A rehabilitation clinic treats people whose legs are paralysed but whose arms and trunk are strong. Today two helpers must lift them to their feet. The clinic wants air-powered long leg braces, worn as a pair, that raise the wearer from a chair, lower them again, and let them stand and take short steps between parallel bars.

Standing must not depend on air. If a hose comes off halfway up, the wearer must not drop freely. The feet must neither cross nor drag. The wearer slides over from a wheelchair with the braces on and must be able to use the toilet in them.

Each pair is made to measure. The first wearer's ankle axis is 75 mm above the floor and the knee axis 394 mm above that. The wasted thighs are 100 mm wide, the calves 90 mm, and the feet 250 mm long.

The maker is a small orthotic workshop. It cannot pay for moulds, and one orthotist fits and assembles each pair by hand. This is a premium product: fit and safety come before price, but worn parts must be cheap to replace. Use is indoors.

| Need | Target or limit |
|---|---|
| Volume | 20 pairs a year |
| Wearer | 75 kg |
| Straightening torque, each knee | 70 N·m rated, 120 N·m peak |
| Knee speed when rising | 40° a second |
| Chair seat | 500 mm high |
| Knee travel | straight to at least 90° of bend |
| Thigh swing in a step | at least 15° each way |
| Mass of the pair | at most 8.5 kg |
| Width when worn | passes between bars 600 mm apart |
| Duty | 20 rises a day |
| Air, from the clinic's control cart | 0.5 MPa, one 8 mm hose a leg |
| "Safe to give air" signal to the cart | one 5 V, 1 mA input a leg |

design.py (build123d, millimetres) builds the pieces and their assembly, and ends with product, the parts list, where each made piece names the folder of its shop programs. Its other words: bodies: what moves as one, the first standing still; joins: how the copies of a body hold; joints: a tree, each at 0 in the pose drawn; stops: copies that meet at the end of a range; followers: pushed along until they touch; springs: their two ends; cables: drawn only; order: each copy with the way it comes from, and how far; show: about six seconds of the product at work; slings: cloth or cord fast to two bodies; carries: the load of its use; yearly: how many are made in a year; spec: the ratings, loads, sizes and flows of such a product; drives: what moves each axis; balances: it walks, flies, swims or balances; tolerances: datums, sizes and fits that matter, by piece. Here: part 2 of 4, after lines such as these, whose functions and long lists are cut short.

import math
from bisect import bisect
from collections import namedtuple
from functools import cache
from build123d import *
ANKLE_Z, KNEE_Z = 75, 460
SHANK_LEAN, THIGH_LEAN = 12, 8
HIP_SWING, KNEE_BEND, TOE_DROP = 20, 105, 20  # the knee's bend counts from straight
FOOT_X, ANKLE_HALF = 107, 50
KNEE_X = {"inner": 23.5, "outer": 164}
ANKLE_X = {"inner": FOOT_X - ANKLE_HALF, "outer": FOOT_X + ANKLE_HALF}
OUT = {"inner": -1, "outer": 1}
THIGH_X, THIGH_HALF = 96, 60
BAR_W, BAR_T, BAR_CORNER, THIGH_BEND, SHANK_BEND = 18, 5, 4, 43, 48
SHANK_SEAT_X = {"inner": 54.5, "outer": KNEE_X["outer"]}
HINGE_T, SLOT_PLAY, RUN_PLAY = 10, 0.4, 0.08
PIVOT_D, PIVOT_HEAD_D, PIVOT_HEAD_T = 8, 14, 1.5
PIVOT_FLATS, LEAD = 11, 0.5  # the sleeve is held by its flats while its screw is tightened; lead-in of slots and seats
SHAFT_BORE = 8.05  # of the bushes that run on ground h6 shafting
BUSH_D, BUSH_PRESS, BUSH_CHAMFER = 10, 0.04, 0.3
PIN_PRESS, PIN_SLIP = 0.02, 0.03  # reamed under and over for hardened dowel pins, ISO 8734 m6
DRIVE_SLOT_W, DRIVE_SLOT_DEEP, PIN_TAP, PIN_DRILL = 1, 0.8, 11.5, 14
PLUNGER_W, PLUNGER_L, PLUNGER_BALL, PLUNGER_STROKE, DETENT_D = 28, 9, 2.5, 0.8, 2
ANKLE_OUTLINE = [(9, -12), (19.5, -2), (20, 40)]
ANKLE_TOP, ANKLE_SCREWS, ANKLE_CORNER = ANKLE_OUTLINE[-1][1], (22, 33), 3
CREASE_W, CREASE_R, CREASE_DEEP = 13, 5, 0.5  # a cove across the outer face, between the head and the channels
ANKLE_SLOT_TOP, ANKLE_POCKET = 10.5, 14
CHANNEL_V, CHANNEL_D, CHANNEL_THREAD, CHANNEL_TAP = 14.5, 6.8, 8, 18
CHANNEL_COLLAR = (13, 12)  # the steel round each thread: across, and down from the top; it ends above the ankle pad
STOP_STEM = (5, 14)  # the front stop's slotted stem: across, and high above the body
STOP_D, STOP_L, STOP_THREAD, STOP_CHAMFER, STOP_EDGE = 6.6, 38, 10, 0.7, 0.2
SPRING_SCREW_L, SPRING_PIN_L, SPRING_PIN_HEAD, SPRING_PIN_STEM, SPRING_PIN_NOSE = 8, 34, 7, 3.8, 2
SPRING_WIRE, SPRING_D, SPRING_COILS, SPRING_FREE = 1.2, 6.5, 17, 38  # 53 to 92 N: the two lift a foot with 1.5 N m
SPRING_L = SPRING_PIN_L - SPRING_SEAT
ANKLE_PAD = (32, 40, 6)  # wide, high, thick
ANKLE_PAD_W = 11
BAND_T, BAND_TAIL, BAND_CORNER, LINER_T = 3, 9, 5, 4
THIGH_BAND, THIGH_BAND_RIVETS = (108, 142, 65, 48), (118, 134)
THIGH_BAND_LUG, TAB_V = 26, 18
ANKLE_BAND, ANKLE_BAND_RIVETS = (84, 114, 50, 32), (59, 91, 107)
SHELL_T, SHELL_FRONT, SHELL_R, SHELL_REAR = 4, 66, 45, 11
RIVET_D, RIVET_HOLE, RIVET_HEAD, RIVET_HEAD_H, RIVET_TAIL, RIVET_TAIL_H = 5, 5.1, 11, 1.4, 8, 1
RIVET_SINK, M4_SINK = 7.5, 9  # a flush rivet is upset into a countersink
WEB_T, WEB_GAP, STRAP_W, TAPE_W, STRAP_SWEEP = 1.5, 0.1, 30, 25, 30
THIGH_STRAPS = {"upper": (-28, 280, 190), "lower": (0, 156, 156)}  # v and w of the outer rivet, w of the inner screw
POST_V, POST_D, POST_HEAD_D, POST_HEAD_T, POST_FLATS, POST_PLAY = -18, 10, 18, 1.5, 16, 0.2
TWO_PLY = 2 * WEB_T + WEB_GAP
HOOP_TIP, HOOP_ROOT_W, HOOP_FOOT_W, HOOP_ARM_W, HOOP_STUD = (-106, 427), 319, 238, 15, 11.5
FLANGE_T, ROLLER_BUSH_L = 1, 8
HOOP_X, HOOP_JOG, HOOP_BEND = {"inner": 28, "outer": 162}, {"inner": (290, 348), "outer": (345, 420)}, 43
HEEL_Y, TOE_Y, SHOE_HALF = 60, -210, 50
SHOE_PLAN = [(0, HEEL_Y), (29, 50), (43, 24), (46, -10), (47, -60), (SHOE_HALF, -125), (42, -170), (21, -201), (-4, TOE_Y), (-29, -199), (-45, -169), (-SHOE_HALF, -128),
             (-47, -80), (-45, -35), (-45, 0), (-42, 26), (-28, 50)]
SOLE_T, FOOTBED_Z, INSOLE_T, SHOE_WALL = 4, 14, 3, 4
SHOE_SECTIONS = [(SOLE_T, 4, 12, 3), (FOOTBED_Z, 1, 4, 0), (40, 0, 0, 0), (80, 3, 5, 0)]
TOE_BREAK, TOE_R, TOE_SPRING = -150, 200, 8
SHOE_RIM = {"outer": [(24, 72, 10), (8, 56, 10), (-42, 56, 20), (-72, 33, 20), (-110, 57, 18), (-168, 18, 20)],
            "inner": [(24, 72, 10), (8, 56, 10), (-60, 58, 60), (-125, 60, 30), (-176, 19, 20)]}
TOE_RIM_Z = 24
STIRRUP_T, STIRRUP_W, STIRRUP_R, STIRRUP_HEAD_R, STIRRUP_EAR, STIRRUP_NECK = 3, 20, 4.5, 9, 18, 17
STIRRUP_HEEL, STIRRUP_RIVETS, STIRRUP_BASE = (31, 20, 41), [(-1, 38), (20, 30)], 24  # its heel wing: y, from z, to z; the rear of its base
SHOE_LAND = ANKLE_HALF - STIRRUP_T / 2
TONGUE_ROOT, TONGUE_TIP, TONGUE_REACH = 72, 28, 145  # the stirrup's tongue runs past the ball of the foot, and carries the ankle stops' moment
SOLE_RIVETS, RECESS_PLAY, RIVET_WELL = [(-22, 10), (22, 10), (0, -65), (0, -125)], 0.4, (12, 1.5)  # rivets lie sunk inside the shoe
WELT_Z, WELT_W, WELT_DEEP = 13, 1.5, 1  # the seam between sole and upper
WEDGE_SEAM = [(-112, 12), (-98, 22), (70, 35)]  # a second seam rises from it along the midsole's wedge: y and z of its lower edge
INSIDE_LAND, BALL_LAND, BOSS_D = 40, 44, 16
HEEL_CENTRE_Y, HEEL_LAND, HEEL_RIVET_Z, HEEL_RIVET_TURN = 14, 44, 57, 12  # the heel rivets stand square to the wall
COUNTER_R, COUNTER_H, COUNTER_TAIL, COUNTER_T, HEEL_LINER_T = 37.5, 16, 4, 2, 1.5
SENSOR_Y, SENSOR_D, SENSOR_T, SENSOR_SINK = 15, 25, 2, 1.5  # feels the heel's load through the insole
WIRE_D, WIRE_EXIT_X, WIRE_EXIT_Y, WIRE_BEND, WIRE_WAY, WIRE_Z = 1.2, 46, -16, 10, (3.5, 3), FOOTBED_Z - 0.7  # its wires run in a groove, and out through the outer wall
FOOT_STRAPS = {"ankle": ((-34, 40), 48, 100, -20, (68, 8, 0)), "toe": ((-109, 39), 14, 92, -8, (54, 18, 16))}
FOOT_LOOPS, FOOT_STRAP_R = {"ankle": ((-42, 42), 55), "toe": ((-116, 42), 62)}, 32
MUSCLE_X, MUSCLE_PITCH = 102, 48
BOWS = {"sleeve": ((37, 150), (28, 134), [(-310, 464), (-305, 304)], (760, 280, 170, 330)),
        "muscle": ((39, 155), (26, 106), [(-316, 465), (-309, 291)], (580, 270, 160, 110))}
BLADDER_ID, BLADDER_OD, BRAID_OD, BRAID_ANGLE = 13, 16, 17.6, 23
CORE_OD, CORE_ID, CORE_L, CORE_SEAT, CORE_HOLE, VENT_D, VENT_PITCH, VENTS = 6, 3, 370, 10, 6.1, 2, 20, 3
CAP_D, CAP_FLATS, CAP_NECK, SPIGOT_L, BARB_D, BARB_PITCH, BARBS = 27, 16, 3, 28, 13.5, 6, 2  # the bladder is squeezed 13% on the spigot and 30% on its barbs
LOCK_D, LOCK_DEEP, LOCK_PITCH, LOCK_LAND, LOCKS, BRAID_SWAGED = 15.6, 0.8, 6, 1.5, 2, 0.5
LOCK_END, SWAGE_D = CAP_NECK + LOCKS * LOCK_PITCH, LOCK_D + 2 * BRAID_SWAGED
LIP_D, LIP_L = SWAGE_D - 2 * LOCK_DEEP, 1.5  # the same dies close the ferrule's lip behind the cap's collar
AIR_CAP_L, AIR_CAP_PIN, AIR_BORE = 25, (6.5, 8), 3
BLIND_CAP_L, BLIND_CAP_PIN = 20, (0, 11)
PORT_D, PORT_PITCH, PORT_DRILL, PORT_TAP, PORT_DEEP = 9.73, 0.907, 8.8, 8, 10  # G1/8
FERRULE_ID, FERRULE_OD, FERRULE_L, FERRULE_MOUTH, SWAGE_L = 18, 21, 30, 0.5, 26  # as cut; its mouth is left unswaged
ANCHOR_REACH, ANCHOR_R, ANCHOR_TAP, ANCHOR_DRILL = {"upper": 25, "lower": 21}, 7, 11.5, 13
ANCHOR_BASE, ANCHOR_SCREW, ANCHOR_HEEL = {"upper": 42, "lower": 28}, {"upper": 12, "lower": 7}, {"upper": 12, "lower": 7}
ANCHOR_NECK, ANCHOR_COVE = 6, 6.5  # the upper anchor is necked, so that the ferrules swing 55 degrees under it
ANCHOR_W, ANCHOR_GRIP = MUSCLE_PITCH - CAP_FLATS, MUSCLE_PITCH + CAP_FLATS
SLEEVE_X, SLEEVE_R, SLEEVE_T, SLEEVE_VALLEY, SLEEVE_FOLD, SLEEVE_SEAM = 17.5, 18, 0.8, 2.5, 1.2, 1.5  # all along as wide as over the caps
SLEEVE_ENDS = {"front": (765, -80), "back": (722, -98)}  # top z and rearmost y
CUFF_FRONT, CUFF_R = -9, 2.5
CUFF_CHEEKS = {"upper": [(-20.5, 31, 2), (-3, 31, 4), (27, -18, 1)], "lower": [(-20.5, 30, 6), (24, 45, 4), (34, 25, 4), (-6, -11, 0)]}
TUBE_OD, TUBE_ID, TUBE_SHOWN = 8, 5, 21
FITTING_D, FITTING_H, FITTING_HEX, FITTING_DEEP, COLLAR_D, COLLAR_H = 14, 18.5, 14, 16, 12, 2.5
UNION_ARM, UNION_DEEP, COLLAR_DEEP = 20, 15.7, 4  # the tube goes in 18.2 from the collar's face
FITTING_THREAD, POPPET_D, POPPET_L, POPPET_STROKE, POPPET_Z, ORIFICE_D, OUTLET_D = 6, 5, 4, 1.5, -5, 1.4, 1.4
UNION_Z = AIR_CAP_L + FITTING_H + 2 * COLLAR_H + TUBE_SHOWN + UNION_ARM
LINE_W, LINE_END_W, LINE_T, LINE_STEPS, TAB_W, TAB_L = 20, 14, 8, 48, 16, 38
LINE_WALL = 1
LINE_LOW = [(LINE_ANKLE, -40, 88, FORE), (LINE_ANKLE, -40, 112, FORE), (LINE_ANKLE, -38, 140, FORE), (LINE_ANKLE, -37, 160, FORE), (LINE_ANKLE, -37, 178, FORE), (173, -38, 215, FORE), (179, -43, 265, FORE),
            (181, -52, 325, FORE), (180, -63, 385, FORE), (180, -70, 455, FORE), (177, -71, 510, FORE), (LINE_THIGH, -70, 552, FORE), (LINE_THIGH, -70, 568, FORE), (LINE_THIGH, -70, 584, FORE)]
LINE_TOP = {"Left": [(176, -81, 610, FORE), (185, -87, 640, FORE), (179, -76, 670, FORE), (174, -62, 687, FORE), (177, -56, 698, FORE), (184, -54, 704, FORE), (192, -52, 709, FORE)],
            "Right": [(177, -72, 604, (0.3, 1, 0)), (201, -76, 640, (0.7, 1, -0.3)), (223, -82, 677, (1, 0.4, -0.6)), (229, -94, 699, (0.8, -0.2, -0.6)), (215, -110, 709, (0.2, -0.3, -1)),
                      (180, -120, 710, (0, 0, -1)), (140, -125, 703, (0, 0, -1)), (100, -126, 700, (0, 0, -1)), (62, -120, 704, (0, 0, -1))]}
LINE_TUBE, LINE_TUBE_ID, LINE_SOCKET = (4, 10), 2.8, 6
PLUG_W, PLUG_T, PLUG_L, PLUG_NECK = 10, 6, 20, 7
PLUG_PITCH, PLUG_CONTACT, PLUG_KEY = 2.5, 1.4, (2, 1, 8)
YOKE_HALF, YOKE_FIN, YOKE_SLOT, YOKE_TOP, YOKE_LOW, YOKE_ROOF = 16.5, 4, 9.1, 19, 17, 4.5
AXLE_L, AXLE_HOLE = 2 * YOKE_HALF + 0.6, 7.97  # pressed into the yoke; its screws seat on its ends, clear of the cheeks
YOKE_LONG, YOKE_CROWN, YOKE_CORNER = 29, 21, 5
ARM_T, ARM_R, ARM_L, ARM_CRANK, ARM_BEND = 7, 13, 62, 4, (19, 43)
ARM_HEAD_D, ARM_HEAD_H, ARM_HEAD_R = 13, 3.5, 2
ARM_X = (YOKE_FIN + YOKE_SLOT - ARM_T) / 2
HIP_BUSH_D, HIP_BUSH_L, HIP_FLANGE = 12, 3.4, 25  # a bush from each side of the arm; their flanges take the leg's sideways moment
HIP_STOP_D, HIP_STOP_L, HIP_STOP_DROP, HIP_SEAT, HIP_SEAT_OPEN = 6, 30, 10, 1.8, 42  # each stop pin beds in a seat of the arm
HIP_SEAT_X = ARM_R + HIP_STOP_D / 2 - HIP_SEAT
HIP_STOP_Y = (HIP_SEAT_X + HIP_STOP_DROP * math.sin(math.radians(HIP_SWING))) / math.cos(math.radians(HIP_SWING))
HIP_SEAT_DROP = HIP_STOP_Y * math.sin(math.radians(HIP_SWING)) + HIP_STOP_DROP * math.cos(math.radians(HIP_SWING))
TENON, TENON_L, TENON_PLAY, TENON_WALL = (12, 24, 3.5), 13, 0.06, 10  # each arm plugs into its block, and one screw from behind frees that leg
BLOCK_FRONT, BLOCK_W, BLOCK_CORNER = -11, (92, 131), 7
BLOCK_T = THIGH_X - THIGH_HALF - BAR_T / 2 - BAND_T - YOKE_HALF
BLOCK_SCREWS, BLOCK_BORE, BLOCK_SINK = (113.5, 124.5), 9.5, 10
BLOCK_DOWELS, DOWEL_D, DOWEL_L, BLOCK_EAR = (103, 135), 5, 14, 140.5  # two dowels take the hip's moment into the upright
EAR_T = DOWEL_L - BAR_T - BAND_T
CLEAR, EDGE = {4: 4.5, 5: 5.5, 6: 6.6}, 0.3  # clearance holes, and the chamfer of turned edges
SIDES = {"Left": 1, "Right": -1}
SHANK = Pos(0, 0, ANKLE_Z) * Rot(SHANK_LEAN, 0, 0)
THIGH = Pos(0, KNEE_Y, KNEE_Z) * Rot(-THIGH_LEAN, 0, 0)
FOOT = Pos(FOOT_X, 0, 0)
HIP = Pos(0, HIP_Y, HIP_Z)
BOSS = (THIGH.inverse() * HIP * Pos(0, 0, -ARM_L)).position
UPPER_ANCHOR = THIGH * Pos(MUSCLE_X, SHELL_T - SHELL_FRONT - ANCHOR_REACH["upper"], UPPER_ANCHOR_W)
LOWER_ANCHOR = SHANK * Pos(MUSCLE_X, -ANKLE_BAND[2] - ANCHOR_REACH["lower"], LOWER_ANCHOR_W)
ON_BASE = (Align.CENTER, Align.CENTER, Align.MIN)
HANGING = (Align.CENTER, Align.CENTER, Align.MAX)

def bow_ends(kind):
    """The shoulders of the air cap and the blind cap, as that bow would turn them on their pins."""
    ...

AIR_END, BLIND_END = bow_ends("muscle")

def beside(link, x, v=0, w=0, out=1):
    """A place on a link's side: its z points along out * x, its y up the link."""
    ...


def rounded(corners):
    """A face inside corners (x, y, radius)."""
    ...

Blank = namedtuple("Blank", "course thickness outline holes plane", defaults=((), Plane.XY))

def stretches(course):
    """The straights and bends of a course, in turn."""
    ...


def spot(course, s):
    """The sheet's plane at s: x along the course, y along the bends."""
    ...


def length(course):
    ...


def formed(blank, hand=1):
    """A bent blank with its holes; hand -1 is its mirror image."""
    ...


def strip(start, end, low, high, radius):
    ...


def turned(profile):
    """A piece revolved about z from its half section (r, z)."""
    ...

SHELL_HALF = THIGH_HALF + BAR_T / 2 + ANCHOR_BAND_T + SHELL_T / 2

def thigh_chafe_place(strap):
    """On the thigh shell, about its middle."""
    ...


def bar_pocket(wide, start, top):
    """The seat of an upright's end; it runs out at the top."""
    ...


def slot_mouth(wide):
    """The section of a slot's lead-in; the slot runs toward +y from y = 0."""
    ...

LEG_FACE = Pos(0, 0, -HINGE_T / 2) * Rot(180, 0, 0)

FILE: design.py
def ankle_outline():
    return rounded([(x, w, ANKLE_CORNER) for x, w in ANKLE_OUTLINE] + [(-x, w, ANKLE_CORNER) for x, w in ANKLE_OUTLINE[::-1]])


def make_ankle_body():
    """z = 0 is its middle plane, +z away from the leg."""
    wide = STIRRUP_T + SLOT_PLAY
    outline, pocket, mouth = ankle_outline(), bar_pocket(BAR_W, ANKLE_POCKET, ANKLE_TOP), slot_mouth(wide)
    with BuildPart() as body:
        extrude(outline, HINGE_T / 2, both=True)
        chamfer(body.edges().group_by(Axis.Z)[-1], LEAD)
        with Locations(*[Pos(way * CHANNEL_V, ANKLE_TOP) * Rot(-90, 0, 0) for way in (-1, 1)]):
            Cylinder(CHANNEL_COLLAR[0] / 2, CHANNEL_COLLAR[1], align=HANGING)
        with Locations((0, ANKLE_SLOT_TOP)):
            Box(2 * ANKLE_TOP, 2 * ANKLE_TOP, wide, align=(Align.CENTER, Align.MAX, Align.CENTER), mode=Mode.SUBTRACT)
        with BuildSketch(Plane((0, ANKLE_OUTLINE[0][1], 0), x_dir=(0, 0, -1), z_dir=(1, 0, 0))):
            add(mouth)
        extrude(amount=ANKLE_TOP, both=True, mode=Mode.SUBTRACT)
        extrude(pocket, -HINGE_T, mode=Mode.SUBTRACT)
        extrude(Pos(0, 0, EDGE - HINGE_T / 2) * pocket, -EDGE, taper=-45, mode=Mode.SUBTRACT)
        with Locations(LEG_FACE):
            CounterSinkHole(PIVOT_D / 2, PIVOT_D / 2 + EDGE, counter_sink_angle=90)
        with Locations(*[(0, w, HINGE_T / 2) for w in ANKLE_SCREWS]):
            CounterSinkHole(CLEAR[4] / 2, M4_SINK / 2, counter_sink_angle=90)
        with Locations(Pos(0, CREASE_W, HINGE_T / 2 + CREASE_R - CREASE_DEEP) * Rot(0, 90, 0)):
            Cylinder(CREASE_R, 2 * ANKLE_TOP, rotation=(0, 0, 180), mode=Mode.SUBTRACT)
        with Locations(*[Pos(way * CHANNEL_V, ANKLE_TOP) * Rot(-90, 0, 0) for way in (-1, 1)]):
            Hole(CHANNEL_D / 2)
            Cylinder(CHANNEL_THREAD / 2, CHANNEL_TAP, align=HANGING, mode=Mode.SUBTRACT)
    return body.part


STOP_TOP = ANKLE_TOP + STOP_STEM[1]
STOP_SHANK = [(STOP_D / 2 - STOP_EDGE, 0), (STOP_D / 2, STOP_EDGE), (STOP_D / 2, STOP_L - STOP_THREAD - STOP_CHAMFER), (CHANNEL_THREAD / 2, STOP_L - STOP_THREAD)]
STOP_HEAD = [(CHANNEL_THREAD / 2, STOP_L - STOP_CHAMFER), (CHANNEL_THREAD / 2 - STOP_CHAMFER, STOP_L), (STOP_STEM[0] / 2, STOP_L), (STOP_STEM[0] / 2, STOP_TOP - EDGE), (STOP_STEM[0] / 2 - EDGE, STOP_TOP)]


def make_ankle_stop():
    """A solid pin with its screw in one; its flat end bears on the stirrup's front ear."""
    body = turned([(0, 0), *STOP_SHANK, *STOP_HEAD, (0, STOP_TOP)])
    with BuildPart() as stop:
        add(body)
        with Locations((0, 0, STOP_TOP)):
            Box(PIVOT_HEAD_D, DRIVE_SLOT_W, 2 * DRIVE_SLOT_DEEP, mode=Mode.SUBTRACT)
    return stop.part


def make_ankle_pin():
    with BuildPart() as pin:
        Cylinder(STOP_D / 2, SPRING_PIN_HEAD, align=ON_BASE)
        fillet(pin.edges().sort_by(Axis.Z)[0], SPRING_PIN_NOSE)
        Cylinder(SPRING_PIN_STEM / 2, SPRING_PIN_L, align=ON_BASE)
        chamfer(pin.edges().sort_by(Axis.Z)[-1], EDGE)
    return pin.part


def make_ankle_spring():
    return make_tube(SPRING_L, SPRING_D, SPRING_D - 2 * SPRING_WIRE)


def make_pivot_sleeve():
    """A flanged pivot, tapped M5 right through for its end screw. The flange's underside is z = 0."""
    r, reach = (PIVOT_D - RUN_PLAY) / 2, HINGE_T
    body = turned([(0, -PIVOT_HEAD_T), (PIVOT_HEAD_D / 2 - EDGE, -PIVOT_HEAD_T), (PIVOT_HEAD_D / 2, EDGE - PIVOT_HEAD_T), (PIVOT_HEAD_D / 2, 0), (r, 0), (r, reach - EDGE), (r - EDGE, reach), (0, reach)])
    with BuildPart() as sleeve:
        add(body)
        Hole(5 / 2)
        Box(PIVOT_FLATS, 2 * PIVOT_HEAD_D, 4 * reach, mode=Mode.INTERSECT)
    return sleeve.part


def make_tapped_pin(d, reach):  # M5 at both ends
    with BuildPart() as pin:
        Cylinder(d / 2, reach)
        chamfer(pin.edges().filter_by(GeomType.CIRCLE), EDGE)
        with Locations(*[end * Pos(0, 0, reach / 2) for end in (Pos(), Rot(180, 0, 0))]):
            Cylinder(5 / 2, PIN_TAP, align=HANGING, mode=Mode.SUBTRACT)
            Cylinder(4.2 / 2, PIN_DRILL, align=HANGING, mode=Mode.SUBTRACT)
    return pin.part


def make_bush(width):
    with BuildPart() as bush:
        Cylinder((BUSH_D + BUSH_PRESS) / 2, width)
        chamfer(bush.edges().group_by(Axis.Z)[-1], BUSH_CHAMFER)
        Hole(PIVOT_D / 2)
    return bush.part


def make_flanged_bush(seat, reach, flange):  # the flange's underside is z = 0
    with BuildPart() as bush:
        Cylinder((seat + BUSH_PRESS) / 2, reach, align=ON_BASE)
        chamfer(bush.edges().group_by(Axis.Z)[-1], BUSH_CHAMFER)
        Cylinder(flange / 2, FLANGE_T, align=HANGING)
        with Locations(Pos(0, 0, -FLANGE_T) * Rot(180, 0, 0)):
            CounterSinkHole(SHAFT_BORE / 2, SHAFT_BORE / 2 + EDGE, counter_sink_angle=90)
    return bush.part


def ankle_pad_blank():
    wide, high, thick = ANKLE_PAD
    with BuildSketch() as outline:
        with Locations((ANKLE_PAD_W, 0)):
            SlotOverall(high, wide)
    return Blank([(0, thick / 2, 0), (high, thick / 2, 0)], thick, outline.sketch, [(0, 0, PIVOT_HEAD_D + 0.5)], Plane.YZ)


def make_ankle_pad():
    return formed(ankle_pad_blank())


# ---- Shoe ----
def shoe_plan(z, sides, heel, toe, inset=0):
    """The shoe's outline at one of its sections, drawn in further by inset."""
    front, rear = TOE_Y + toe + inset, HEEL_Y - heel - inset
    return [(x * (1 - (sides + inset) / SHOE_HALF), front + (y - TOE_Y) * (rear - front) / (HEEL_Y - TOE_Y), z) for x, y in SHOE_PLAN]


def toe_course(z):
    """The course (-y, z) of a layer of the sole, with the toe sprung up."""
    radius, turn = TOE_R - z, math.radians(TOE_SPRING)
    run = TOE_BREAK - TOE_Y
    return [(0, z, 0), (-TOE_BREAK, TOE_R, radius), (-TOE_BREAK + radius * math.sin(turn) + run * math.cos(turn), TOE_R - radius * math.cos(turn) + run * math.sin(turn), 0)]


SOLE_PLANE = Plane((0, 0, 0), x_dir=(0, -1, 0), z_dir=(-1, 0, 0))


def under(z):
    """All that lies below a layer of the sole."""
    course = toe_course(z)
    bend, (end, rise, _) = stretches(course)[1], course[-1]
    a, b, c = [tuple(spot(course, s).origin)[:2] for s in (bend.start, (bend.start + bend.end) / 2, bend.end)]
    with BuildPart() as block:
        with BuildSketch(SOLE_PLANE):
            with BuildLine():
                Polyline(c, (end, rise), (end, -10), (-2 * HEEL_Y, -10), (-2 * HEEL_Y, z), a)
                ThreePointArc(a, b, c)
            make_face()
        extrude(amount=2 * SHOE_HALF, both=True)
    return block.part


def shoe_body(sections, inset):
    with BuildPart() as body:
        for row in sections:
            with BuildSketch(Plane.XY.offset(row[0])):
                with BuildLine():
                    Spline([p[:2] for p in shoe_plan(*row, inset)], periodic=True)
                make_face()
        loft()
    return body.part


def shoe_rivets():
    """Each rivet through the shoe's side walls: its side, y, z, and the x of its inner and outer land."""
    rivets = [(way, y, z, INSIDE_LAND, SHOE_LAND) for way in (-1, 1) for y, z in STIRRUP_RIVETS]
    for way, table in ((1, FOOT_STRAPS), (-1, FOOT_LOOPS)):
        rivets += [(way, *row[0], INSIDE_LAND if strap == "ankle" else BALL_LAND, SHOE_LAND) for strap, row in table.items()]
    return rivets


def shoe_seams():
    welt, core = under(WELT_Z) - under(WELT_Z - WELT_W), shoe_body(SHOE_SECTIONS, WELT_DEEP)
    with BuildPart() as seams:
        add(welt)
        with BuildSketch(Plane.YZ):
            Polygon(*WEDGE_SEAM, *[(y - WELT_W / 2, z + WELT_W) for y, z in WEDGE_SEAM[:0:-1]], (WEDGE_SEAM[0][0] - 2 * WELT_W, WEDGE_SEAM[0][1]), align=None)
        extrude(amount=2 * SHOE_HALF, both=True)
        add(core, mode=Mode.SUBTRACT)
    return seams.part


HEEL_RIVETS = [beside(Pos(0, HEEL_CENTRE_Y, HEEL_RIVET_Z) * Rot(0, 0, way * HEEL_RIVET_TURN), way * HEEL_LAND, out=way) for way in (-1, 1)]


def make_foot_shell(hand=1):
    outside, below = shoe_body(SHOE_SECTIONS, 0), under(SOLE_T)
    room = shoe_body([(z + dz, *rest) for (z, *rest), dz in zip(SHOE_SECTIONS[1:], (-1, 0, 1))], SHOE_WALL) - under(FOOTBED_Z)
    rims = {bar: rounded([(2 * HEEL_Y, rim[0][1], 0), *rim, (TOE_Y - 5, TOE_RIM_Z, 0), (TOE_Y - 5, 2 * ANKLE_Z, 0), (2 * HEEL_Y, 2 * ANKLE_Z, 0)]) for bar, rim in SHOE_RIM.items()}
    wing, low, high = STIRRUP_HEEL
    foot, stirrup = SOLE_T + STIRRUP_T + STIRRUP_R, stirrup_blank()
    land = rounded([(-STIRRUP_W / 2, foot, 0), (STIRRUP_BASE, foot, 0), (wing, low, 10), (wing, high, 10), (-STIRRUP_W / 2, high, 0)])
    seams = shoe_seams()
    with BuildPart() as shell:
        add(outside)
        add(seams, mode=Mode.SUBTRACT)
        with BuildSketch(Plane.YZ):
            add(land)
        extrude(amount=SHOE_LAND, both=True)
        add(room, mode=Mode.SUBTRACT)
        add(below, mode=Mode.SUBTRACT)
        for bar, rim in rims.items():
            with BuildSketch(Plane.YZ):
                add(rim)
            extrude(amount=OUT[bar] * 2 * SHOE_HALF, dir=(1, 0, 0), mode=Mode.SUBTRACT)
        for way, y, z, inner, outer in shoe_rivets():
            with Locations(beside(Pos(), way * inner, y, z, way)):
                Cylinder(BOSS_D / 2, outer - inner, align=ON_BASE)
                Cylinder(BOSS_D / 2 - 1, SHOE_WALL, align=HANGING, mode=Mode.SUBTRACT)
                Cylinder(RIVET_HOLE / 2 + 0.1, 2 * SHOE_WALL + 2, align=ON_BASE, mode=Mode.SUBTRACT)
                Cylinder(RIVET_WELL[0] / 2, RIVET_WELL[1], align=ON_BASE, mode=Mode.SUBTRACT)
        with Locations(*HEEL_RIVETS):
            Cylinder(BOSS_D / 2, HEEL_LAND - COUNTER_R + COUNTER_T, align=HANGING)
            Cylinder(RIVET_HOLE / 2 + 0.1, HEEL_LAND - COUNTER_R + COUNTER_T, align=HANGING, mode=Mode.SUBTRACT)
        with Locations((0, HEEL_CENTRE_Y, HEEL_RIVET_Z)):
            Cylinder(COUNTER_R, BOSS_D + 1, rotation=(0, 0, -90), mode=Mode.SUBTRACT)
        Box(2 * SHOE_LAND, 1000, 1000, mode=Mode.INTERSECT)
        with BuildSketch(Plane.XY.offset(SOLE_T + STIRRUP_T)):  # the stirrup's bed
            with Locations((length(stirrup.course) / 2, 0)):
                add(stirrup.outline, rotation=180)
            offset(amount=RECESS_PLAY)
        extrude(amount=2 * STIRRUP_T, dir=(0, 0, -1), mode=Mode.SUBTRACT)
        with Locations(*[(x, y, FOOTBED_Z) for x, y in SOLE_RIVETS]):
            Cylinder(RIVET_HOLE / 2 + 0.1, FOOTBED_Z, align=HANGING, mode=Mode.SUBTRACT)
            Cylinder(RIVET_WELL[0] / 2, RIVET_WELL[1], align=HANGING, mode=Mode.SUBTRACT)
        with Locations((0, SENSOR_Y, FOOTBED_Z)):
            Cylinder(SENSOR_D / 2 + RECESS_PLAY, SENSOR_SINK, align=HANGING, mode=Mode.SUBTRACT)
        with BuildLine(Plane.XY.offset(WIRE_Z)) as wire_way:
            FilletPolyline((0, SENSOR_Y - SENSOR_D / 2 + 1), (0, WIRE_EXIT_Y), (SHOE_HALF, WIRE_EXIT_Y), radius=WIRE_BEND)
        with BuildSketch(Plane(wire_way.wire() @ 0, x_dir=(1, 0, 0), z_dir=(0, -1, 0))):
            Rectangle(*WIRE_WAY)
        sweep(path=wire_way.wire(), mode=Mode.SUBTRACT)
        if hand < 0:
            mirror(about=Plane.YZ, mode=Mode.REPLACE)
    return shell.part


def sole_blank(layer):
    section, inset, z, thickness = {"outsole": (SHOE_SECTIONS[0], 0, SOLE_T / 2, SOLE_T), "insole": (SHOE_SECTIONS[1], SHOE_WALL + 1, FOOTBED_Z + INSOLE_T / 2, INSOLE_T)}[layer]
    course = [(-HEEL_Y, z, 0), *toe_course(z)[1:]]
    with BuildSketch() as outline:
        with BuildLine():
            Spline([(HEEL_Y - y, -x) for x, y, _ in shoe_plan(*section, inset)], periodic=True)
        make_face()
    return Blank(course, thickness, outline.sketch, (), SOLE_PLANE)


def make_sole(layer, hand=1):
    return formed(sole_blank(layer), hand)


def stirrup_blank():
    """One U under the heel, with a long tongue. Each head has two ears that meet the ankle's pins squarely, and a wing that is riveted to the shoe."""
    floor, radius = SOLE_T + STIRRUP_T / 2, STIRRUP_R + STIRRUP_T / 2
    x, z = ANKLE_HALF - radius, floor + radius
    course = [(-ANKLE_HALF, ANKLE_Z, 0), (-x, z, radius), (x, z, radius), (ANKLE_HALF, ANKLE_Z, 0)]
    end, (wing, low, high), half = length(course), STIRRUP_HEEL, STIRRUP_W / 2
    back, fore = (STIRRUP_EAR * math.tan(math.radians(lean)) for lean in (TOE_DROP - SHANK_LEAN, SHANK_LEAN))
    rear = [(back, -STIRRUP_EAR, 1), (STIRRUP_HEAD_R - 1, -STIRRUP_EAR, 4), (STIRRUP_NECK, -half, 8), (ANKLE_Z - high, -half, 4), (ANKLE_Z - high, -wing, 10), (ANKLE_Z - low, -wing, 10),
            (ANKLE_Z - z - 1, -STIRRUP_BASE, 2)]
    front = [((end - TONGUE_TIP) / 2, TONGUE_REACH, 10), ((end - TONGUE_ROOT) / 2, half, 8), (STIRRUP_NECK, half, 8), (STIRRUP_HEAD_R - 1, STIRRUP_EAR, 4), (fore, STIRRUP_EAR, 1), (0, 0, 0)]
    plate = rounded(rear + [(end - s, y, r) for s, y, r in rear[::-1] + front[::-1]] + front)
    with BuildSketch() as outline:
        add(plate)
        with Locations((0, 0), (end, 0)):
            Circle(STIRRUP_HEAD_R)
    holes = [(0, 0, BUSH_D, "grind"), (end, 0, BUSH_D, "grind")] + [(end / 2 + x, -y, RIVET_HOLE, "sink") for x, y in SOLE_RIVETS]
    holes += [(s, -y, RIVET_HOLE, "sink") for y, z in STIRRUP_RIVETS for s in (ANKLE_Z - z, end - ANKLE_Z + z)]
    return Blank(course, STIRRUP_T, outline.sketch, holes, Plane.XZ)


def make_stirrup():
    return formed(stirrup_blank())


def heel_blank(layer):
    thickness, radius = {"counter": (COUNTER_T, COUNTER_R - COUNTER_T / 2), "liner": (HEEL_LINER_T, COUNTER_R - COUNTER_T - HEEL_LINER_T / 2)}[layer]
    course = [(-radius, HEEL_CENTRE_Y - COUNTER_TAIL, 0), (0, HEEL_CENTRE_Y, -radius), (radius, HEEL_CENTRE_Y - COUNTER_TAIL, 0)]
    end, rivet = length(course), COUNTER_TAIL + radius * math.radians(HEEL_RIVET_TURN)
    holes = [(s, HEEL_RIVET_Z, RIVET_HOLE, "sink") for s in (rivet, end - rivet) if layer == "counter"]
    return Blank(course, thickness, strip(0, end, HEEL_RIVET_Z - COUNTER_H / 2, HEEL_RIVET_Z + COUNTER_H / 2, COUNTER_TAIL - 0.5), holes)


def make_heel(layer):
    return formed(heel_blank(layer))


# ---- Muscles ----
def bow_path(kind, beyond):
    """The middle line of the slack muscle or its sleeve, in the plane x = 0; it ends that far beyond each cap's shoulder."""
    (top, low), ((_, top_run), (_, low_run), corners, radii) = bow_ends(kind), BOWS[kind]
    points = [(p.Y, p.Z) for p in ((end * Pos(0, 0, z)).position for end, z in ((top, beyond), (top, -top_run), (low, -low_run), (low, beyond)))]
    with BuildLine(Plane.YZ) as path:
        FilletPolyline(*points[:2], *corners, *points[2:], radius=radii)
    return path.wire()


MUSCLE_MIDDLE = Pos(-MUSCLE_X, 0, 0)


def lock_profile(grown=0):
    """The grooves (r, z) that lock the braid, from the cap's collar to the bladder's end."""
    r, flank = LOCK_D / 2 + grown, LOCK_PITCH / 2 - LOCK_LAND
    groove = [(r, 0), (r - LOCK_DEEP, flank), (r - LOCK_DEEP, flank + LOCK_LAND), (r, 2 * flank + LOCK_LAND)]
    return [(r, -CAP_NECK), *((x, -CAP_NECK - LOCK_LAND / 2 - k * LOCK_PITCH - z) for k in range(LOCKS) for x, z in groove), (r, -LOCK_END)]


def make_muscle_tube(bore, outside, start):
    path = bow_path("muscle", -start)
    with BuildPart() as tube:
        with BuildSketch(Plane(MUSCLE_MIDDLE * AIR_END * Pos(0, 0, -start))):
            Circle(outside / 2)
            Circle(bore / 2, mode=Mode.SUBTRACT)
        sweep(path=path)
    return tube.part


def make_core_tube():
    path = bow_path("muscle", CORE_SEAT - SPIGOT_L)
    path = path.trim(1 - CORE_L / path.length, 1)
    with BuildPart() as core:
        with BuildSketch(Plane(path @ 0, x_dir=(1, 0, 0), z_dir=path % 0)):
            Circle(CORE_OD / 2)
            Circle(CORE_ID / 2, mode=Mode.SUBTRACT)
        sweep(path=path)
        fillet(core.faces().filter_by(GeomType.PLANE).sort_by(Axis.Z)[-1].outer_wire().edges(), 2 * LEAD)
        with Locations(*[MUSCLE_MIDDLE * BLIND_END * Pos(0, 0, -SPIGOT_L - k * VENT_PITCH) * Rot(90, 0, 0) for k in range(1, VENTS + 1)]):
            Cylinder(VENT_D / 2, 2 * CORE_OD, mode=Mode.SUBTRACT)
    return core.part


def make_braid():  # its ends as the ferrules press them
    free = make_muscle_tube(BLADDER_OD, BRAID_OD, SPIGOT_L)
    end = turned([*lock_profile(), (LOCK_D / 2, -SWAGE_L), (BLADDER_OD / 2, -SPIGOT_L), (BRAID_OD / 2, -SPIGOT_L), (SWAGE_D / 2, -SWAGE_L), *lock_profile(BRAID_SWAGED)[::-1]])
    with BuildPart() as braid:
        add(free)
        with Locations(MUSCLE_MIDDLE * AIR_END, MUSCLE_MIDDLE * BLIND_END):
            add(end)
    return braid.part


SLEEVE_BEYOND, SLEEVE_HALF = 70, SLEEVE_X + SLEEVE_R + SLEEVE_SEAM


def sleeve_section(grown):
    """Half of the sleeve's two channels and its seams, with the inside grown by that much."""
    ridge = math.sqrt((SLEEVE_R + SLEEVE_VALLEY) ** 2 - SLEEVE_X**2)
    half, foot = SLEEVE_HALF, SLEEVE_X + math.sqrt((SLEEVE_R + SLEEVE_FOLD) ** 2 - SLEEVE_FOLD**2)
    with BuildSketch() as section:
        with Locations((-SLEEVE_X, 0), (SLEEVE_X, 0)):
            Circle(SLEEVE_R + grown)
        Polygon((-half, -1), (half, -1), (half, grown), (foot, grown), (foot, SLEEVE_FOLD), (SLEEVE_X, 0), (0, ridge), (-SLEEVE_X, 0), (-foot, SLEEVE_FOLD), (-foot, grown), (-half, grown), align=None)
        with Locations((0, ridge)):
            Circle(SLEEVE_VALLEY - grown, mode=Mode.SUBTRACT)
        with Locations((-foot, SLEEVE_FOLD), (foot, SLEEVE_FOLD)):
            Circle(SLEEVE_FOLD - grown, mode=Mode.SUBTRACT)
        split(bisect_by=Plane.XZ, keep=Keep.BOTTOM)
    return section.sketch


def sleeve_sweep(panel, section):
    path = bow_path("sleeve", SLEEVE_BEYOND)
    with BuildPart() as swept:
        with BuildSketch(Plane(MUSCLE_MIDDLE * bow_ends("sleeve")[0] * Pos(0, 0, SLEEVE_BEYOND))):
            add(section, rotation=180 if panel == "front" else 0)
        sweep(path=path)
    return swept.part


def make_sleeve(panel):
    """The front or the back panel of the twin sleeve; they are sewn together along both edges."""
    outer, inner = sleeve_section(SLEEVE_T), sleeve_section(0)
    with BuildSketch() as cloth:
        add(outer)
        add(inner, mode=Mode.SUBTRACT)
    swept, (top, rear) = sleeve_sweep(panel, cloth.sketch), SLEEVE_ENDS[panel]
    with BuildPart() as sleeve:
        add(swept)
        with Locations((0, rear, top)):
            Box(200, 1000, 1000, align=(Align.CENTER, Align.MAX, Align.MAX), mode=Mode.INTERSECT)
    return sleeve.part


def cuff_blank(end):
    """It hides the caps and their anchor; the anchor's pin is at its origin."""
    half, floor, cheek = SLEEVE_HALF + WEB_T / 2, -(ANCHOR_BASE[end] + WEB_T) / 2, CUFF_CHEEKS[end]
    top = max(w for _, w, _ in cheek)
    course = [(-half, top, 0), (CUFF_R - half, floor + CUFF_R, CUFF_R), (half - CUFF_R, floor + CUFF_R, CUFF_R), (half, top, 0)]
    side = [(top - w, ahead, r) for ahead, w, r in cheek]
    side.append((side[-1][0], CUFF_FRONT, 0))
    return Blank(course, WEB_T, rounded(side + [(length(course) - s, ahead, r) for s, ahead, r in side[::-1]]), (), Plane.XZ)


def make_cuff(end):
    return formed(cuff_blank(end))


def cap_profile(head):
    """The half section of a cap: its head above z = 0, its collar, grooves and barbed spigot below."""
    barbs = [p for k in range(BARBS) for p in ((BLADDER_ID / 2, -SPIGOT_L + k * BARB_PITCH), (BARB_D / 2, -SPIGOT_L + (k + 0.5) * BARB_PITCH), (BARB_D / 2, -SPIGOT_L + (k + 0.6) * BARB_PITCH),
                                               (BLADDER_ID / 2, -SPIGOT_L + (k + 0.7) * BARB_PITCH))]
    return [(0, -SPIGOT_L), *barbs, (BLADDER_ID / 2, -LOCK_END), *lock_profile()[::-1], (SWAGE_D / 2, -CAP_NECK), (SWAGE_D / 2, -LIP_L), (LIP_D / 2, -LIP_L), (LIP_D / 2, 0),
            (CAP_D / 2 - 0.5, 0), (CAP_D / 2, 0.5), (CAP_D / 2, head - 1), (CAP_D / 2 - 1, head), (0, head)]


def make_cap(air):
    head, pin = (AIR_CAP_L, AIR_CAP_PIN) if air else (BLIND_CAP_L, BLIND_CAP_PIN)
    body = turned(cap_profile(head))
    with BuildPart() as cap:
        add(body)
        with Locations(*[(way * (CAP_FLATS + CAP_D) / 2, 0, 0) for way in (-1, 1)]):
            Box(CAP_D, CAP_D, 2 * head, align=ON_BASE, mode=Mode.SUBTRACT)
        with Locations(Plane.YZ.location * Pos(*pin)):
            Hole(PIVOT_D / 2)
        if air:
            with Locations((0, 0, head)):
                Cylinder(PORT_D / 2, PORT_TAP, align=HANGING, mode=Mode.SUBTRACT)
                Cylinder(PORT_DRILL / 2, PORT_DEEP, align=HANGING, mode=Mode.SUBTRACT)
                Hole(AIR_BORE / 2)
        else:
            with Locations((0, 0, -SPIGOT_L)):
                Cylinder(CORE_HOLE / 2, CORE_SEAT, align=ON_BASE, mode=Mode.SUBTRACT)
    return cap.part


def make_ferrule(swaged=True):  # its wall thickens where the dies close it
    def outside(r):
        return math.sqrt(r**2 + (FERRULE_OD**2 - FERRULE_ID**2) / 4)

    r = FERRULE_ID / 2
    mouth = [(r, FERRULE_MOUTH - FERRULE_L), (r + FERRULE_MOUTH, -FERRULE_L), (FERRULE_OD / 2, -FERRULE_L)]
    if not swaged:
        return turned([(r, 0), *mouth, (FERRULE_OD / 2, 0)])
    barrel = [*lock_profile(BRAID_SWAGED), (SWAGE_D / 2, -SWAGE_L), (r, -SPIGOT_L)]
    lip = [(LIP_D / 2, 0), (LIP_D / 2, -LIP_L)]
    return turned([*lip, (SWAGE_D / 2, -LIP_L), *barrel, *mouth, *((outside(x), z) for x, z in [*lip, (SWAGE_D / 2, -LIP_L - EDGE), *barrel][::-1])])

def anchor_outline(end):
    """Its pin is at the origin, and its foot toward +x."""
    half, reach = ANCHOR_BASE[end] / 2, ANCHOR_REACH[end]
    shoulder = reach - ANCHOR_HEEL[end]
    side = [*[(ANCHOR_NECK, ANCHOR_R)] * (end == "upper"), (shoulder, half), (reach, half)]
    turn = math.degrees(math.atan2(side[0][1], side[0][0]) + math.acos(ANCHOR_R / math.hypot(*side[0])))
    with BuildSketch() as outline:
        with BuildLine():
            nose = CenterArc((0, 0), ANCHOR_R, turn, 360 - 2 * turn)
            Polyline(nose @ 1, *[(x, -y) for x, y in side], *side[::-1], nose @ 0)
        make_face()
        if end == "upper":
            fillet(outline.vertices().filter_by_position(Axis.X, ANCHOR_NECK - 1, ANCHOR_NECK + 1), ANCHOR_COVE)
        Circle(PIVOT_D / 2, mode=Mode.SUBTRACT)
    return outline.sketch


def make_anchor(end):  # its pin lies along x, its foot toward +y
    outline = anchor_outline(end)
    with BuildPart() as anchor:
        extrude(Plane.YZ * outline, ANCHOR_W / 2, both=True)
        with Locations(*[Pos(0, ANCHOR_REACH[end], way * ANCHOR_SCREW[end]) * Rot(-90, 0, 0) for way in (-1, 1)]):
            Cylinder(5 / 2, ANCHOR_TAP, align=HANGING, mode=Mode.SUBTRACT)
            Cylinder(4.2 / 2, ANCHOR_DRILL, align=HANGING, mode=Mode.SUBTRACT)
    return anchor.part


# ---- Hip unit ----
YOKE_SLOTS = [way * (YOKE_FIN + YOKE_SLOT) / 2 for way in (-1, 1)]


def make_hip_yoke():
    side = [(YOKE_LONG, -YOKE_LOW, YOKE_CORNER), (YOKE_LONG, 0, YOKE_CORNER), (YOKE_CROWN, YOKE_TOP, YOKE_CORNER)]
    outline, mouth = rounded(side + [(-y, z, r) for y, z, r in side[::-1]]), slot_mouth(YOKE_SLOT)
    with BuildPart() as yoke:
        with BuildSketch(Plane.YZ):
            add(outline)
            with Locations(*[(way * HIP_STOP_Y, -HIP_STOP_DROP) for way in (-1, 1)]):
                Circle((HIP_STOP_D - PIN_PRESS) / 2, mode=Mode.SUBTRACT)
        extrude(amount=YOKE_HALF, both=True)
        with Locations(Plane.YZ.offset(YOKE_HALF)):
            CounterSinkHole(AXLE_HOLE / 2, PIVOT_D / 2 + EDGE, counter_sink_angle=90)
        with Locations(*[(x, 0, YOKE_TOP - YOKE_ROOF) for x in YOKE_SLOTS]):
            Box(YOKE_SLOT, 4 * YOKE_LONG, 4 * YOKE_LOW, align=HANGING, mode=Mode.SUBTRACT)
        with BuildSketch(Plane.XZ):
            with Locations(*[(x, -YOKE_LOW) for x in YOKE_SLOTS]):
                add(mouth)
        extrude(amount=YOKE_LONG, both=True, mode=Mode.SUBTRACT)
    return yoke.part


ARM_BOSS = YOKE_HALF - ARM_X


def arm_outline():
    with BuildSketch() as outline:
        with Locations((0, -ARM_L / 2)):
            SlotCenterToCenter(ARM_L, 2 * ARM_R, rotation=90)
    return outline.sketch


def arm_seats():
    """Each is open the way that its stop pin comes."""
    with BuildSketch() as seats:
        for way in (-1, 1):
            with Locations(Pos(way * HIP_SEAT_X, -HIP_SEAT_DROP) * Rot(0, 0, 90 - way * HIP_SEAT_OPEN) * Pos(HIP_STOP_D / 2, 0)):
                SlotCenterToCenter(HIP_STOP_D, HIP_STOP_D)
    return seats.sketch


def make_hip_arm():
    """Cranked away from the other arm; at the axle, z = 0 is the face toward it."""
    seats = arm_seats()
    with BuildPart() as arm:
        with BuildSketch(Plane.YZ):
            with BuildLine():
                for z in (0, ARM_T):
                    start, middle, end = (-ARM_BEND[0], z), (-sum(ARM_BEND) / 2, z + ARM_CRANK / 2), (-ARM_BEND[1], z + ARM_CRANK)
                    Polyline((ARM_R, ARM_T / 2), (ARM_R, z), start)
                    TangentArc(start, middle, tangent=(-1, 0))
                    TangentArc(end, middle, tangent=(1, 0))
                    Polyline(end, (-ARM_L - ARM_R, z + ARM_CRANK), (-ARM_L - ARM_R, ARM_T / 2 + ARM_CRANK))
            make_face()
        extrude(amount=ARM_R, both=True)
        extrude(arm_outline(), ARM_BOSS, mode=Mode.INTERSECT)
        with Locations((0, -ARM_L, ARM_CRANK)):
            Cylinder(ARM_R, ARM_BOSS - ARM_CRANK, align=ON_BASE)
            Cylinder(ARM_HEAD_D / 2, ARM_HEAD_H, align=HANGING)
        fillet(arm.edges(Select.LAST).sort_by(Axis.Z)[0], ARM_HEAD_R)
        with BuildSketch(Plane.XY.offset(ARM_BOSS)):
            with Locations((0, -ARM_L)):
                RectangleRounded(TENON[0] - TENON_PLAY, TENON[1] - TENON_PLAY, TENON[2])
        extrude(amount=TENON_L)
        chamfer(arm.edges().group_by(Axis.Z)[-1], LEAD)
        with Locations(Plane.YZ.location * Pos(-ARM_L, ARM_BOSS + BLOCK_T / 2)):
            Hole(6 / 2)
        Hole(HIP_BUSH_D / 2)
        extrude(seats, ARM_BOSS, mode=Mode.SUBTRACT)
    return arm.part


MORTISE = Pos(BOSS.Y, BOSS.Z) * Rot(0, 0, THIGH_LEAN)
BLOCK_REAR = TENON[0] / 2 + TENON_WALL
BLOCK_PAD = (BAR_W, 2 * (THIGH_BAND[0] - 0.5 - BLOCK_DOWELS[0]))  # lies on the upright, below the band


def make_hip_block(hand=1):
    """x is v, y is w, and z = 0 lies on the arm's boss."""
    (low, high), ear = BLOCK_W, BAR_W / 2 - 2
    rear = [(BOSS.Y + BLOCK_REAR / math.cos(math.radians(THIGH_LEAN)) - (w - BOSS.Z) * math.tan(math.radians(THIGH_LEAN)), w) for w in BLOCK_W]
    side = [(BLOCK_FRONT, low, BLOCK_CORNER), *((v, w, BLOCK_CORNER) for v, w in rear), (3 * ear, high, BLOCK_CORNER), (ear, BLOCK_EAR, BLOCK_CORNER), (BLOCK_FRONT, BLOCK_EAR, BLOCK_CORNER)]
    outline = rounded(side)
    with BuildPart() as block:
        extrude(outline, BLOCK_T)
        with Locations((0, high)):
            Box(4 * BLOCK_REAR, BLOCK_EAR, BLOCK_T - EAR_T, align=(Align.CENTER, Align.MIN, Align.MIN), mode=Mode.SUBTRACT)
        with BuildSketch():
            with Locations((0, BLOCK_DOWELS[0])):
                RectangleRounded(*BLOCK_PAD, 2)
        extrude(amount=BLOCK_T + BAND_T)
        with BuildSketch(MORTISE):
            RectangleRounded(*TENON)
        extrude(amount=BLOCK_T, mode=Mode.SUBTRACT)
        chamfer(block.faces().sort_by(Axis.Z)[0].inner_wires()[0].edges(), LEAD)
        with Locations(*[Pos(0, w) * Rot(180, 0, 0) for w in BLOCK_SCREWS]):
            CounterBoreHole(CLEAR[5] / 2, BLOCK_BORE / 2, BLOCK_SINK)
        with Locations(MORTISE * Pos(0, 0, BLOCK_T / 2) * Rot(0, 90, 0)):
            Cylinder(CLEAR[6] / 2, 2 * BLOCK_REAR, align=ON_BASE, mode=Mode.SUBTRACT)
        with Locations(*[(0, w) for w in BLOCK_DOWELS]):
            Hole((DOWEL_D - PIN_PRESS) / 2)
        if hand < 0:
            mirror(about=Plane.YZ, mode=Mode.REPLACE)
    return block.part


# ---- Bought parts ----
def make_screw(kind, d, reach):
    head, high, key = {("button", 4): (7.6, 2.2, 2.5), ("button", 5): (9.5, 2.75, 3), ("button", 6): (10.5, 3.3, 4), ("cap", 5): (8.5, 5, 4), ("sunk", 4): (8.96, 0, 2.5)}[kind, d]
    with BuildPart() as screw:
        with BuildSketch(Plane.XZ):
            with BuildLine():
                neck = (d / 2, (d - head) / 2 if kind == "sunk" else 0)
                Polyline((0, high), (0, -reach), (0.4 * d, -reach), (d / 2, 0.1 * d - reach), neck, (head / 2, 0))
                if kind == "button":
                    Line((head / 2, 0), (head / 2, 0.15 * high))
                    RadiusArc((head / 2, 0.15 * high), (0.2 * head, high), -0.55 * head)
                    Line((0.2 * head, high), (0, high))
                else:
                    Polyline((head / 2, 0), *([(head / 2, 0.9 * high), (0.45 * head, high)] if high else []), (0, high))
            make_face()
        revolve(axis=Axis.Z)
        with BuildSketch(Plane.XY.offset(high)):
            RegularPolygon(key / 2, 6, major_radius=False)
        extrude(amount=-0.4 * d, mode=Mode.SUBTRACT)
    return screw.part


def make_set_screw(d, reach):
    with BuildPart() as screw:
        Cylinder(d / 2, reach, align=HANGING)
        chamfer(screw.edges().sort_by(Axis.Z)[0], 0.6)
        with BuildSketch():
            RegularPolygon(d / 4, 6, major_radius=False)
        extrude(amount=-0.4 * d, mode=Mode.SUBTRACT)
    return screw.part


def make_dome_nut():
    with BuildPart() as nut:
        with BuildSketch():
            RegularPolygon(5, 6, major_radius=False)
        extrude(amount=4.8)
        Cylinder(4.75, 7.25, align=ON_BASE)
        with Locations((0, 0, 7.25)):
            Sphere(4.75, arc_size1=0, align=ON_BASE)
        Cylinder(3, 7.2, align=ON_BASE, mode=Mode.SUBTRACT)
    return nut.part


def make_dowel(d, reach):
    with BuildPart() as dowel:
        Cylinder(d / 2, reach, align=ON_BASE)
        chamfer(dowel.edges().filter_by(GeomType.CIRCLE), 0.1 * d)
    return dowel.part


def make_rivet(grip, flush):
    """A flat-head rivet as set: its head on z = 0."""
    tail = [(0, -grip - RIVET_TAIL_H), (RIVET_TAIL / 2 - 0.6, -grip - RIVET_TAIL_H), (RIVET_TAIL / 2, -grip), (RIVET_D / 2, -grip)]
    if flush:
        tail = [(0, -grip), (RIVET_SINK / 2, -grip), (RIVET_D / 2, (RIVET_SINK - RIVET_D) / 2 - grip)]
    with BuildPart() as rivet:
        with BuildSketch(Plane.XZ):
            with BuildLine():
                Polyline((0, RIVET_HEAD_H), *tail, (RIVET_D / 2, 0), (RIVET_HEAD / 2, 0), (RIVET_HEAD / 2, 0.4))
                TangentArc((0, RIVET_HEAD_H), (RIVET_HEAD / 2, 0.4), tangent=(1, 0))
            make_face()
        revolve(axis=Axis.Z)
    return rivet.part


def make_plunger_body():
    with BuildPart() as body:
        Cylinder(2, PLUNGER_L, align=HANGING)
        chamfer(body.edges().filter_by(GeomType.CIRCLE), 0.3)
        Cylinder(PLUNGER_BALL / 2 - 0.02, 0.15, align=HANGING, mode=Mode.SUBTRACT)  # rolled in, keeps the ball
        with Locations((0, 0, -0.15)):
            Cylinder(PLUNGER_BALL / 2 + 0.05, 0.6 * PLUNGER_L, align=HANGING, mode=Mode.SUBTRACT)
        with Locations((0, 0, -PLUNGER_L)):
            Box(8, 0.6, 1.4, mode=Mode.SUBTRACT)
    return body.part


def make_plunger_ball():
    with BuildPart() as ball:
        with Locations((0, 0, PLUNGER_STROKE - PLUNGER_BALL / 2)):
            Sphere(PLUNGER_BALL / 2)
    return ball.part


def make_valve_poppet():
    return make_tube(POPPET_L, POPPET_D - RUN_PLAY, ORIFICE_D)


def make_port_fitting():
    """Push-in fitting, G1/8 to 8 mm tube. The poppet's orifice shuts on the roof of its chamber, between the two outlets."""
    with BuildPart() as fitting:
        Cylinder(FITTING_D / 2 - 0.1, FITTING_H, align=ON_BASE)
        Cylinder(COLLAR_D / 2, FITTING_H + COLLAR_H, align=ON_BASE)
        with BuildSketch():
            RegularPolygon(FITTING_HEX / 2, 6, major_radius=False)
        extrude(amount=5)
        Cylinder(PORT_D / 2, FITTING_THREAD, align=HANGING)
        Cylinder(AIR_BORE / 2, FITTING_THREAD, align=HANGING, mode=Mode.SUBTRACT)
        with Locations((0, 0, POPPET_Z)):
            Cylinder(POPPET_D / 2, POPPET_L + POPPET_STROKE, align=ON_BASE, mode=Mode.SUBTRACT)
        with PolarLocations((POPPET_D - OUTLET_D) / 2 - 0.1, 2):
            Cylinder(OUTLET_D / 2, FITTING_H, align=ON_BASE, mode=Mode.SUBTRACT)
        with Locations((0, 0, FITTING_H - FITTING_DEEP)):
            Cylinder(TUBE_OD / 2, FITTING_H + COLLAR_H, align=ON_BASE, mode=Mode.SUBTRACT)
    return fitting.part


TEE_PORTS = [Rot(180, 0, 0), Rot(0, -90, 0), Rot(0, 90, 0)]
ELBOW_PORTS = [Rot(180, 0, 0), Rot(0, 90, 0)]


def make_union(ports):
    """The body of a push-in tee or elbow, with its fixing eye."""
    with BuildPart() as union:
        Sphere(FITTING_D / 2 - 1.2)
        with Locations(*ports):
            Cylinder(FITTING_D / 2 - 1.5, UNION_ARM, align=ON_BASE)
            with Locations((0, 0, UNION_ARM)):
                Cylinder(FITTING_D / 2, UNION_ARM - FITTING_D / 2 - 0.5, align=HANGING)
        with Locations(Pos((0, 0, 6.5) if ports[2:] else (7.5, 0, -7.5)) * Rot(90, 0, 0)):
            Cylinder(3, 8)
            Hole(1.2)
        Sphere(TUBE_ID / 2 + 0.4, mode=Mode.SUBTRACT)
        with Locations(*ports):
            Cylinder(TUBE_ID / 2, UNION_ARM, align=ON_BASE, mode=Mode.SUBTRACT)
            with Locations((0, 0, UNION_ARM)):
                Cylinder(TUBE_OD / 2, UNION_DEEP, align=HANGING, mode=Mode.SUBTRACT)
                Cylinder(TUBE_OD / 2 + 1, COLLAR_DEEP, align=HANGING, mode=Mode.SUBTRACT)
    return union.part


def make_collar():
    with BuildPart() as collar:
        Cylinder(COLLAR_D / 2, COLLAR_H, align=ON_BASE)
        chamfer(collar.edges().group_by(Axis.Z)[-1], 0.5)
        Cylinder(TUBE_OD / 2 + 1, COLLAR_DEEP, align=HANGING)
        Hole(TUBE_OD / 2)
    return collar.part


def make_tube(reach, outside=TUBE_OD, bore=TUBE_ID):
    with BuildPart() as tube:
        Cylinder(outside / 2, reach, align=ON_BASE)
        Hole(bore / 2)
    return tube.part


STUB_START = AIR_CAP_L + FITTING_H - FITTING_DEEP
STUB_L = UNION_Z - UNION_ARM + UNION_DEEP - STUB_START
LINK_L = MUSCLE_PITCH - 2 * (UNION_ARM - UNION_DEEP)


@cache
def line_sections(side):
    """The planes across a side line, from the ankle up."""
    hand, rows = SIDES[side], LINE_LOW + LINE_TOP[side]
    points, ways = [Vector(hand * x, y, z) for x, y, z, _ in rows], [Vector(hand * x, y, z).normalized() for *_, (x, y, z) in rows]
    path, planes = Edge.make_spline(points), []
    marks = [0, *(path.param_at_point(point) for point in points[1:-1]), 1]
    for u in (k / LINE_STEPS for k in range(LINE_STEPS + 1)):
        k = min(bisect(marks, u), len(marks) - 1)
        way, ahead = ways[k - 1] + (ways[k] - ways[k - 1]) * (u - marks[k - 1]) / (marks[k] - marks[k - 1]), path.tangent_at(u)
        planes.append(Plane(path @ u, x_dir=way - ahead * way.dot(ahead), z_dir=ahead))
    return planes


def line_skin(planes, sizes):
    """The faces of a loft through flat sections (wide, thick), without its ends, and the rims of its lower and upper end."""
    with BuildPart() as skin:
        for plane, size in zip(planes, sizes):
            with BuildSketch(plane):
                SlotOverall(*size)
        loft()
    ends = skin.faces().filter_by(GeomType.PLANE).sort_by(Axis.Z)
    return [face for face in skin.faces() if face not in ends], *(face.outer_wire() for face in ends)


def make_side_line(side):
    """Open below, and gathered round the wires' insulating sleeve above."""
    planes = line_sections(side)
    sizes = [(LINE_W - (LINE_W - LINE_END_W) * (k / LINE_STEPS) ** 6, LINE_T) for k in range(LINE_STEPS + 1)]
    outside, hem, rim = line_skin(planes, sizes)
    floor, bore = planes[-1].offset(-LINE_SOCKET), Wire.make_circle(LINE_TUBE[0] / 2, planes[-1])
    inside, mouth, end = line_skin([*planes[:-1], floor], [(wide - 2 * LINE_WALL, thick - 2 * LINE_WALL) for wide, thick in sizes])
    socket = [Face(rim, [bore]), *Shell.extrude(bore, floor.origin - planes[-1].origin).faces(), Face(end, [Wire.make_circle(LINE_TUBE[0] / 2, floor)])]
    with BuildPart() as line:
        add(Solid(Shell([*outside, *inside, *socket, Face(hem, [mouth])])))
    return line.part


def make_line_plug():
    """A flat two-pole plug with a key; the wires' sleeve enters at z = 0."""
    with BuildPart() as plug:
        with BuildSketch(Plane.XZ):
            Polygon((-PLUG_NECK / 2, 0), (PLUG_NECK / 2, 0), (PLUG_W / 2, PLUG_L / 2), (PLUG_W / 2, PLUG_L), (-PLUG_W / 2, PLUG_L), (-PLUG_W / 2, PLUG_L / 2), align=None)
        extrude(amount=PLUG_T / 2, both=True)
        chamfer(plug.edges().group_by(Axis.Z)[-1], LEAD)
        with Locations((0, (PLUG_T + PLUG_KEY[1]) / 2, PLUG_L - 2 * LEAD)):
            Box(*PLUG_KEY, align=HANGING)
        Cylinder(LINE_TUBE[0] / 2, LINE_SOCKET, align=ON_BASE, mode=Mode.SUBTRACT)
        with Locations((0, 0, PLUG_L)), GridLocations(PLUG_PITCH, 0, 2, 1):
            Cylinder(PLUG_CONTACT / 2, LINE_SOCKET, align=HANGING, mode=Mode.SUBTRACT)
    return plug.part


def make_heel_sensor():
    with BuildPart() as sensor:
        Cylinder(SENSOR_D / 2, SENSOR_T, align=ON_BASE)
        chamfer(sensor.edges().sort_by(Axis.Z)[-1], LEAD)
    return sensor.part


# ---- Where the copies lie on the left leg ----
BARS = ("inner", "outer")
ON_THIGH, ON_SHANK, THIGH_MIDDLE = beside(THIGH, 0), beside(SHANK, 0), THIGH * Pos(THIGH_X, 0, 0)
KNEES = [beside(THIGH, KNEE_X[bar], out=OUT[bar]) for bar in BARS]
ANKLES = [beside(SHANK, ANKLE_X[bar], out=OUT[bar]) for bar in BARS]
SHANK_FACES = {bar: beside(SHANK, SHANK_SEAT_X[bar] - OUT[bar] * BAR_T / 2, out=-OUT[bar]) for bar in BARS}  # the shank uprights' leg sides
MUSCLES = [Pos(way * MUSCLE_PITCH / 2, 0, 0) for way in (-1, 1)]
ELBOW, TEE = (AIR_END * muscle * Pos(0, 0, UNION_Z) for muscle in MUSCLES)
ANCHORS = [UPPER_ANCHOR, LOWER_ANCHOR]
ARM = beside(HIP, ARM_X)
HOOP = beside(SHANK, sum(HOOP_X.values()) / 2, *HOOP_TIP)
REAR_CHANNELS = [SHANK * Pos(ANKLE_X[bar], CHANNEL_V, 0) for bar in BARS]
BAR_FACES = {bar: beside(THIGH_MIDDLE, OUT[bar] * (THIGH_HALF - BAR_T / 2), out=-OUT[bar]) for bar in BARS}  # the thigh uprights' leg sides
BLOCK = beside(THIGH, YOKE_HALF)
THIGH_CHAFES = [THIGH_MIDDLE * thigh_chafe_place(strap) for strap in THIGH_STRAPS]
FOOT_CHAFES = [beside(FOOT, -SHOE_LAND, *at, -1) * Rot(0, 0, slope - 90) for at, slope in FOOT_LOOPS.values()]
FOOT_STRAP = {strap: FOOT * Pos(0, *row[0]) * Rot(-row[1], 0, 0) for strap, row in FOOT_STRAPS.items()}
BAND_FACE = THIGH_HALF + BAR_T / 2 + BAND_T
SHELL_FACE = SHELL_HALF + SHELL_T / 2
POSTS = [beside(THIGH_MIDDLE, -SHELL_FACE - TWO_PLY, POST_V, row[2], -1) for row in THIGH_STRAPS.values()]
VALVES = [AIR_END * muscle * Pos(0, 0, AIR_CAP_L + POPPET_Z) for muscle in MUSCLES]
INSIDE_WALL, BALL_WALL = (SHOE_LAND - land - RIVET_WELL[1] for land in (INSIDE_LAND, BALL_LAND))
TABS = [beside(THIGH_MIDDLE, BAND_FACE, TAB_V, THIGH_BAND_RIVETS[0]) * Rot(0, 0, 90), beside(SHANK, ANKLE_X["outer"], 0, ANKLE_BAND_RIVETS[1]) * Rot(0, 0, 90)]
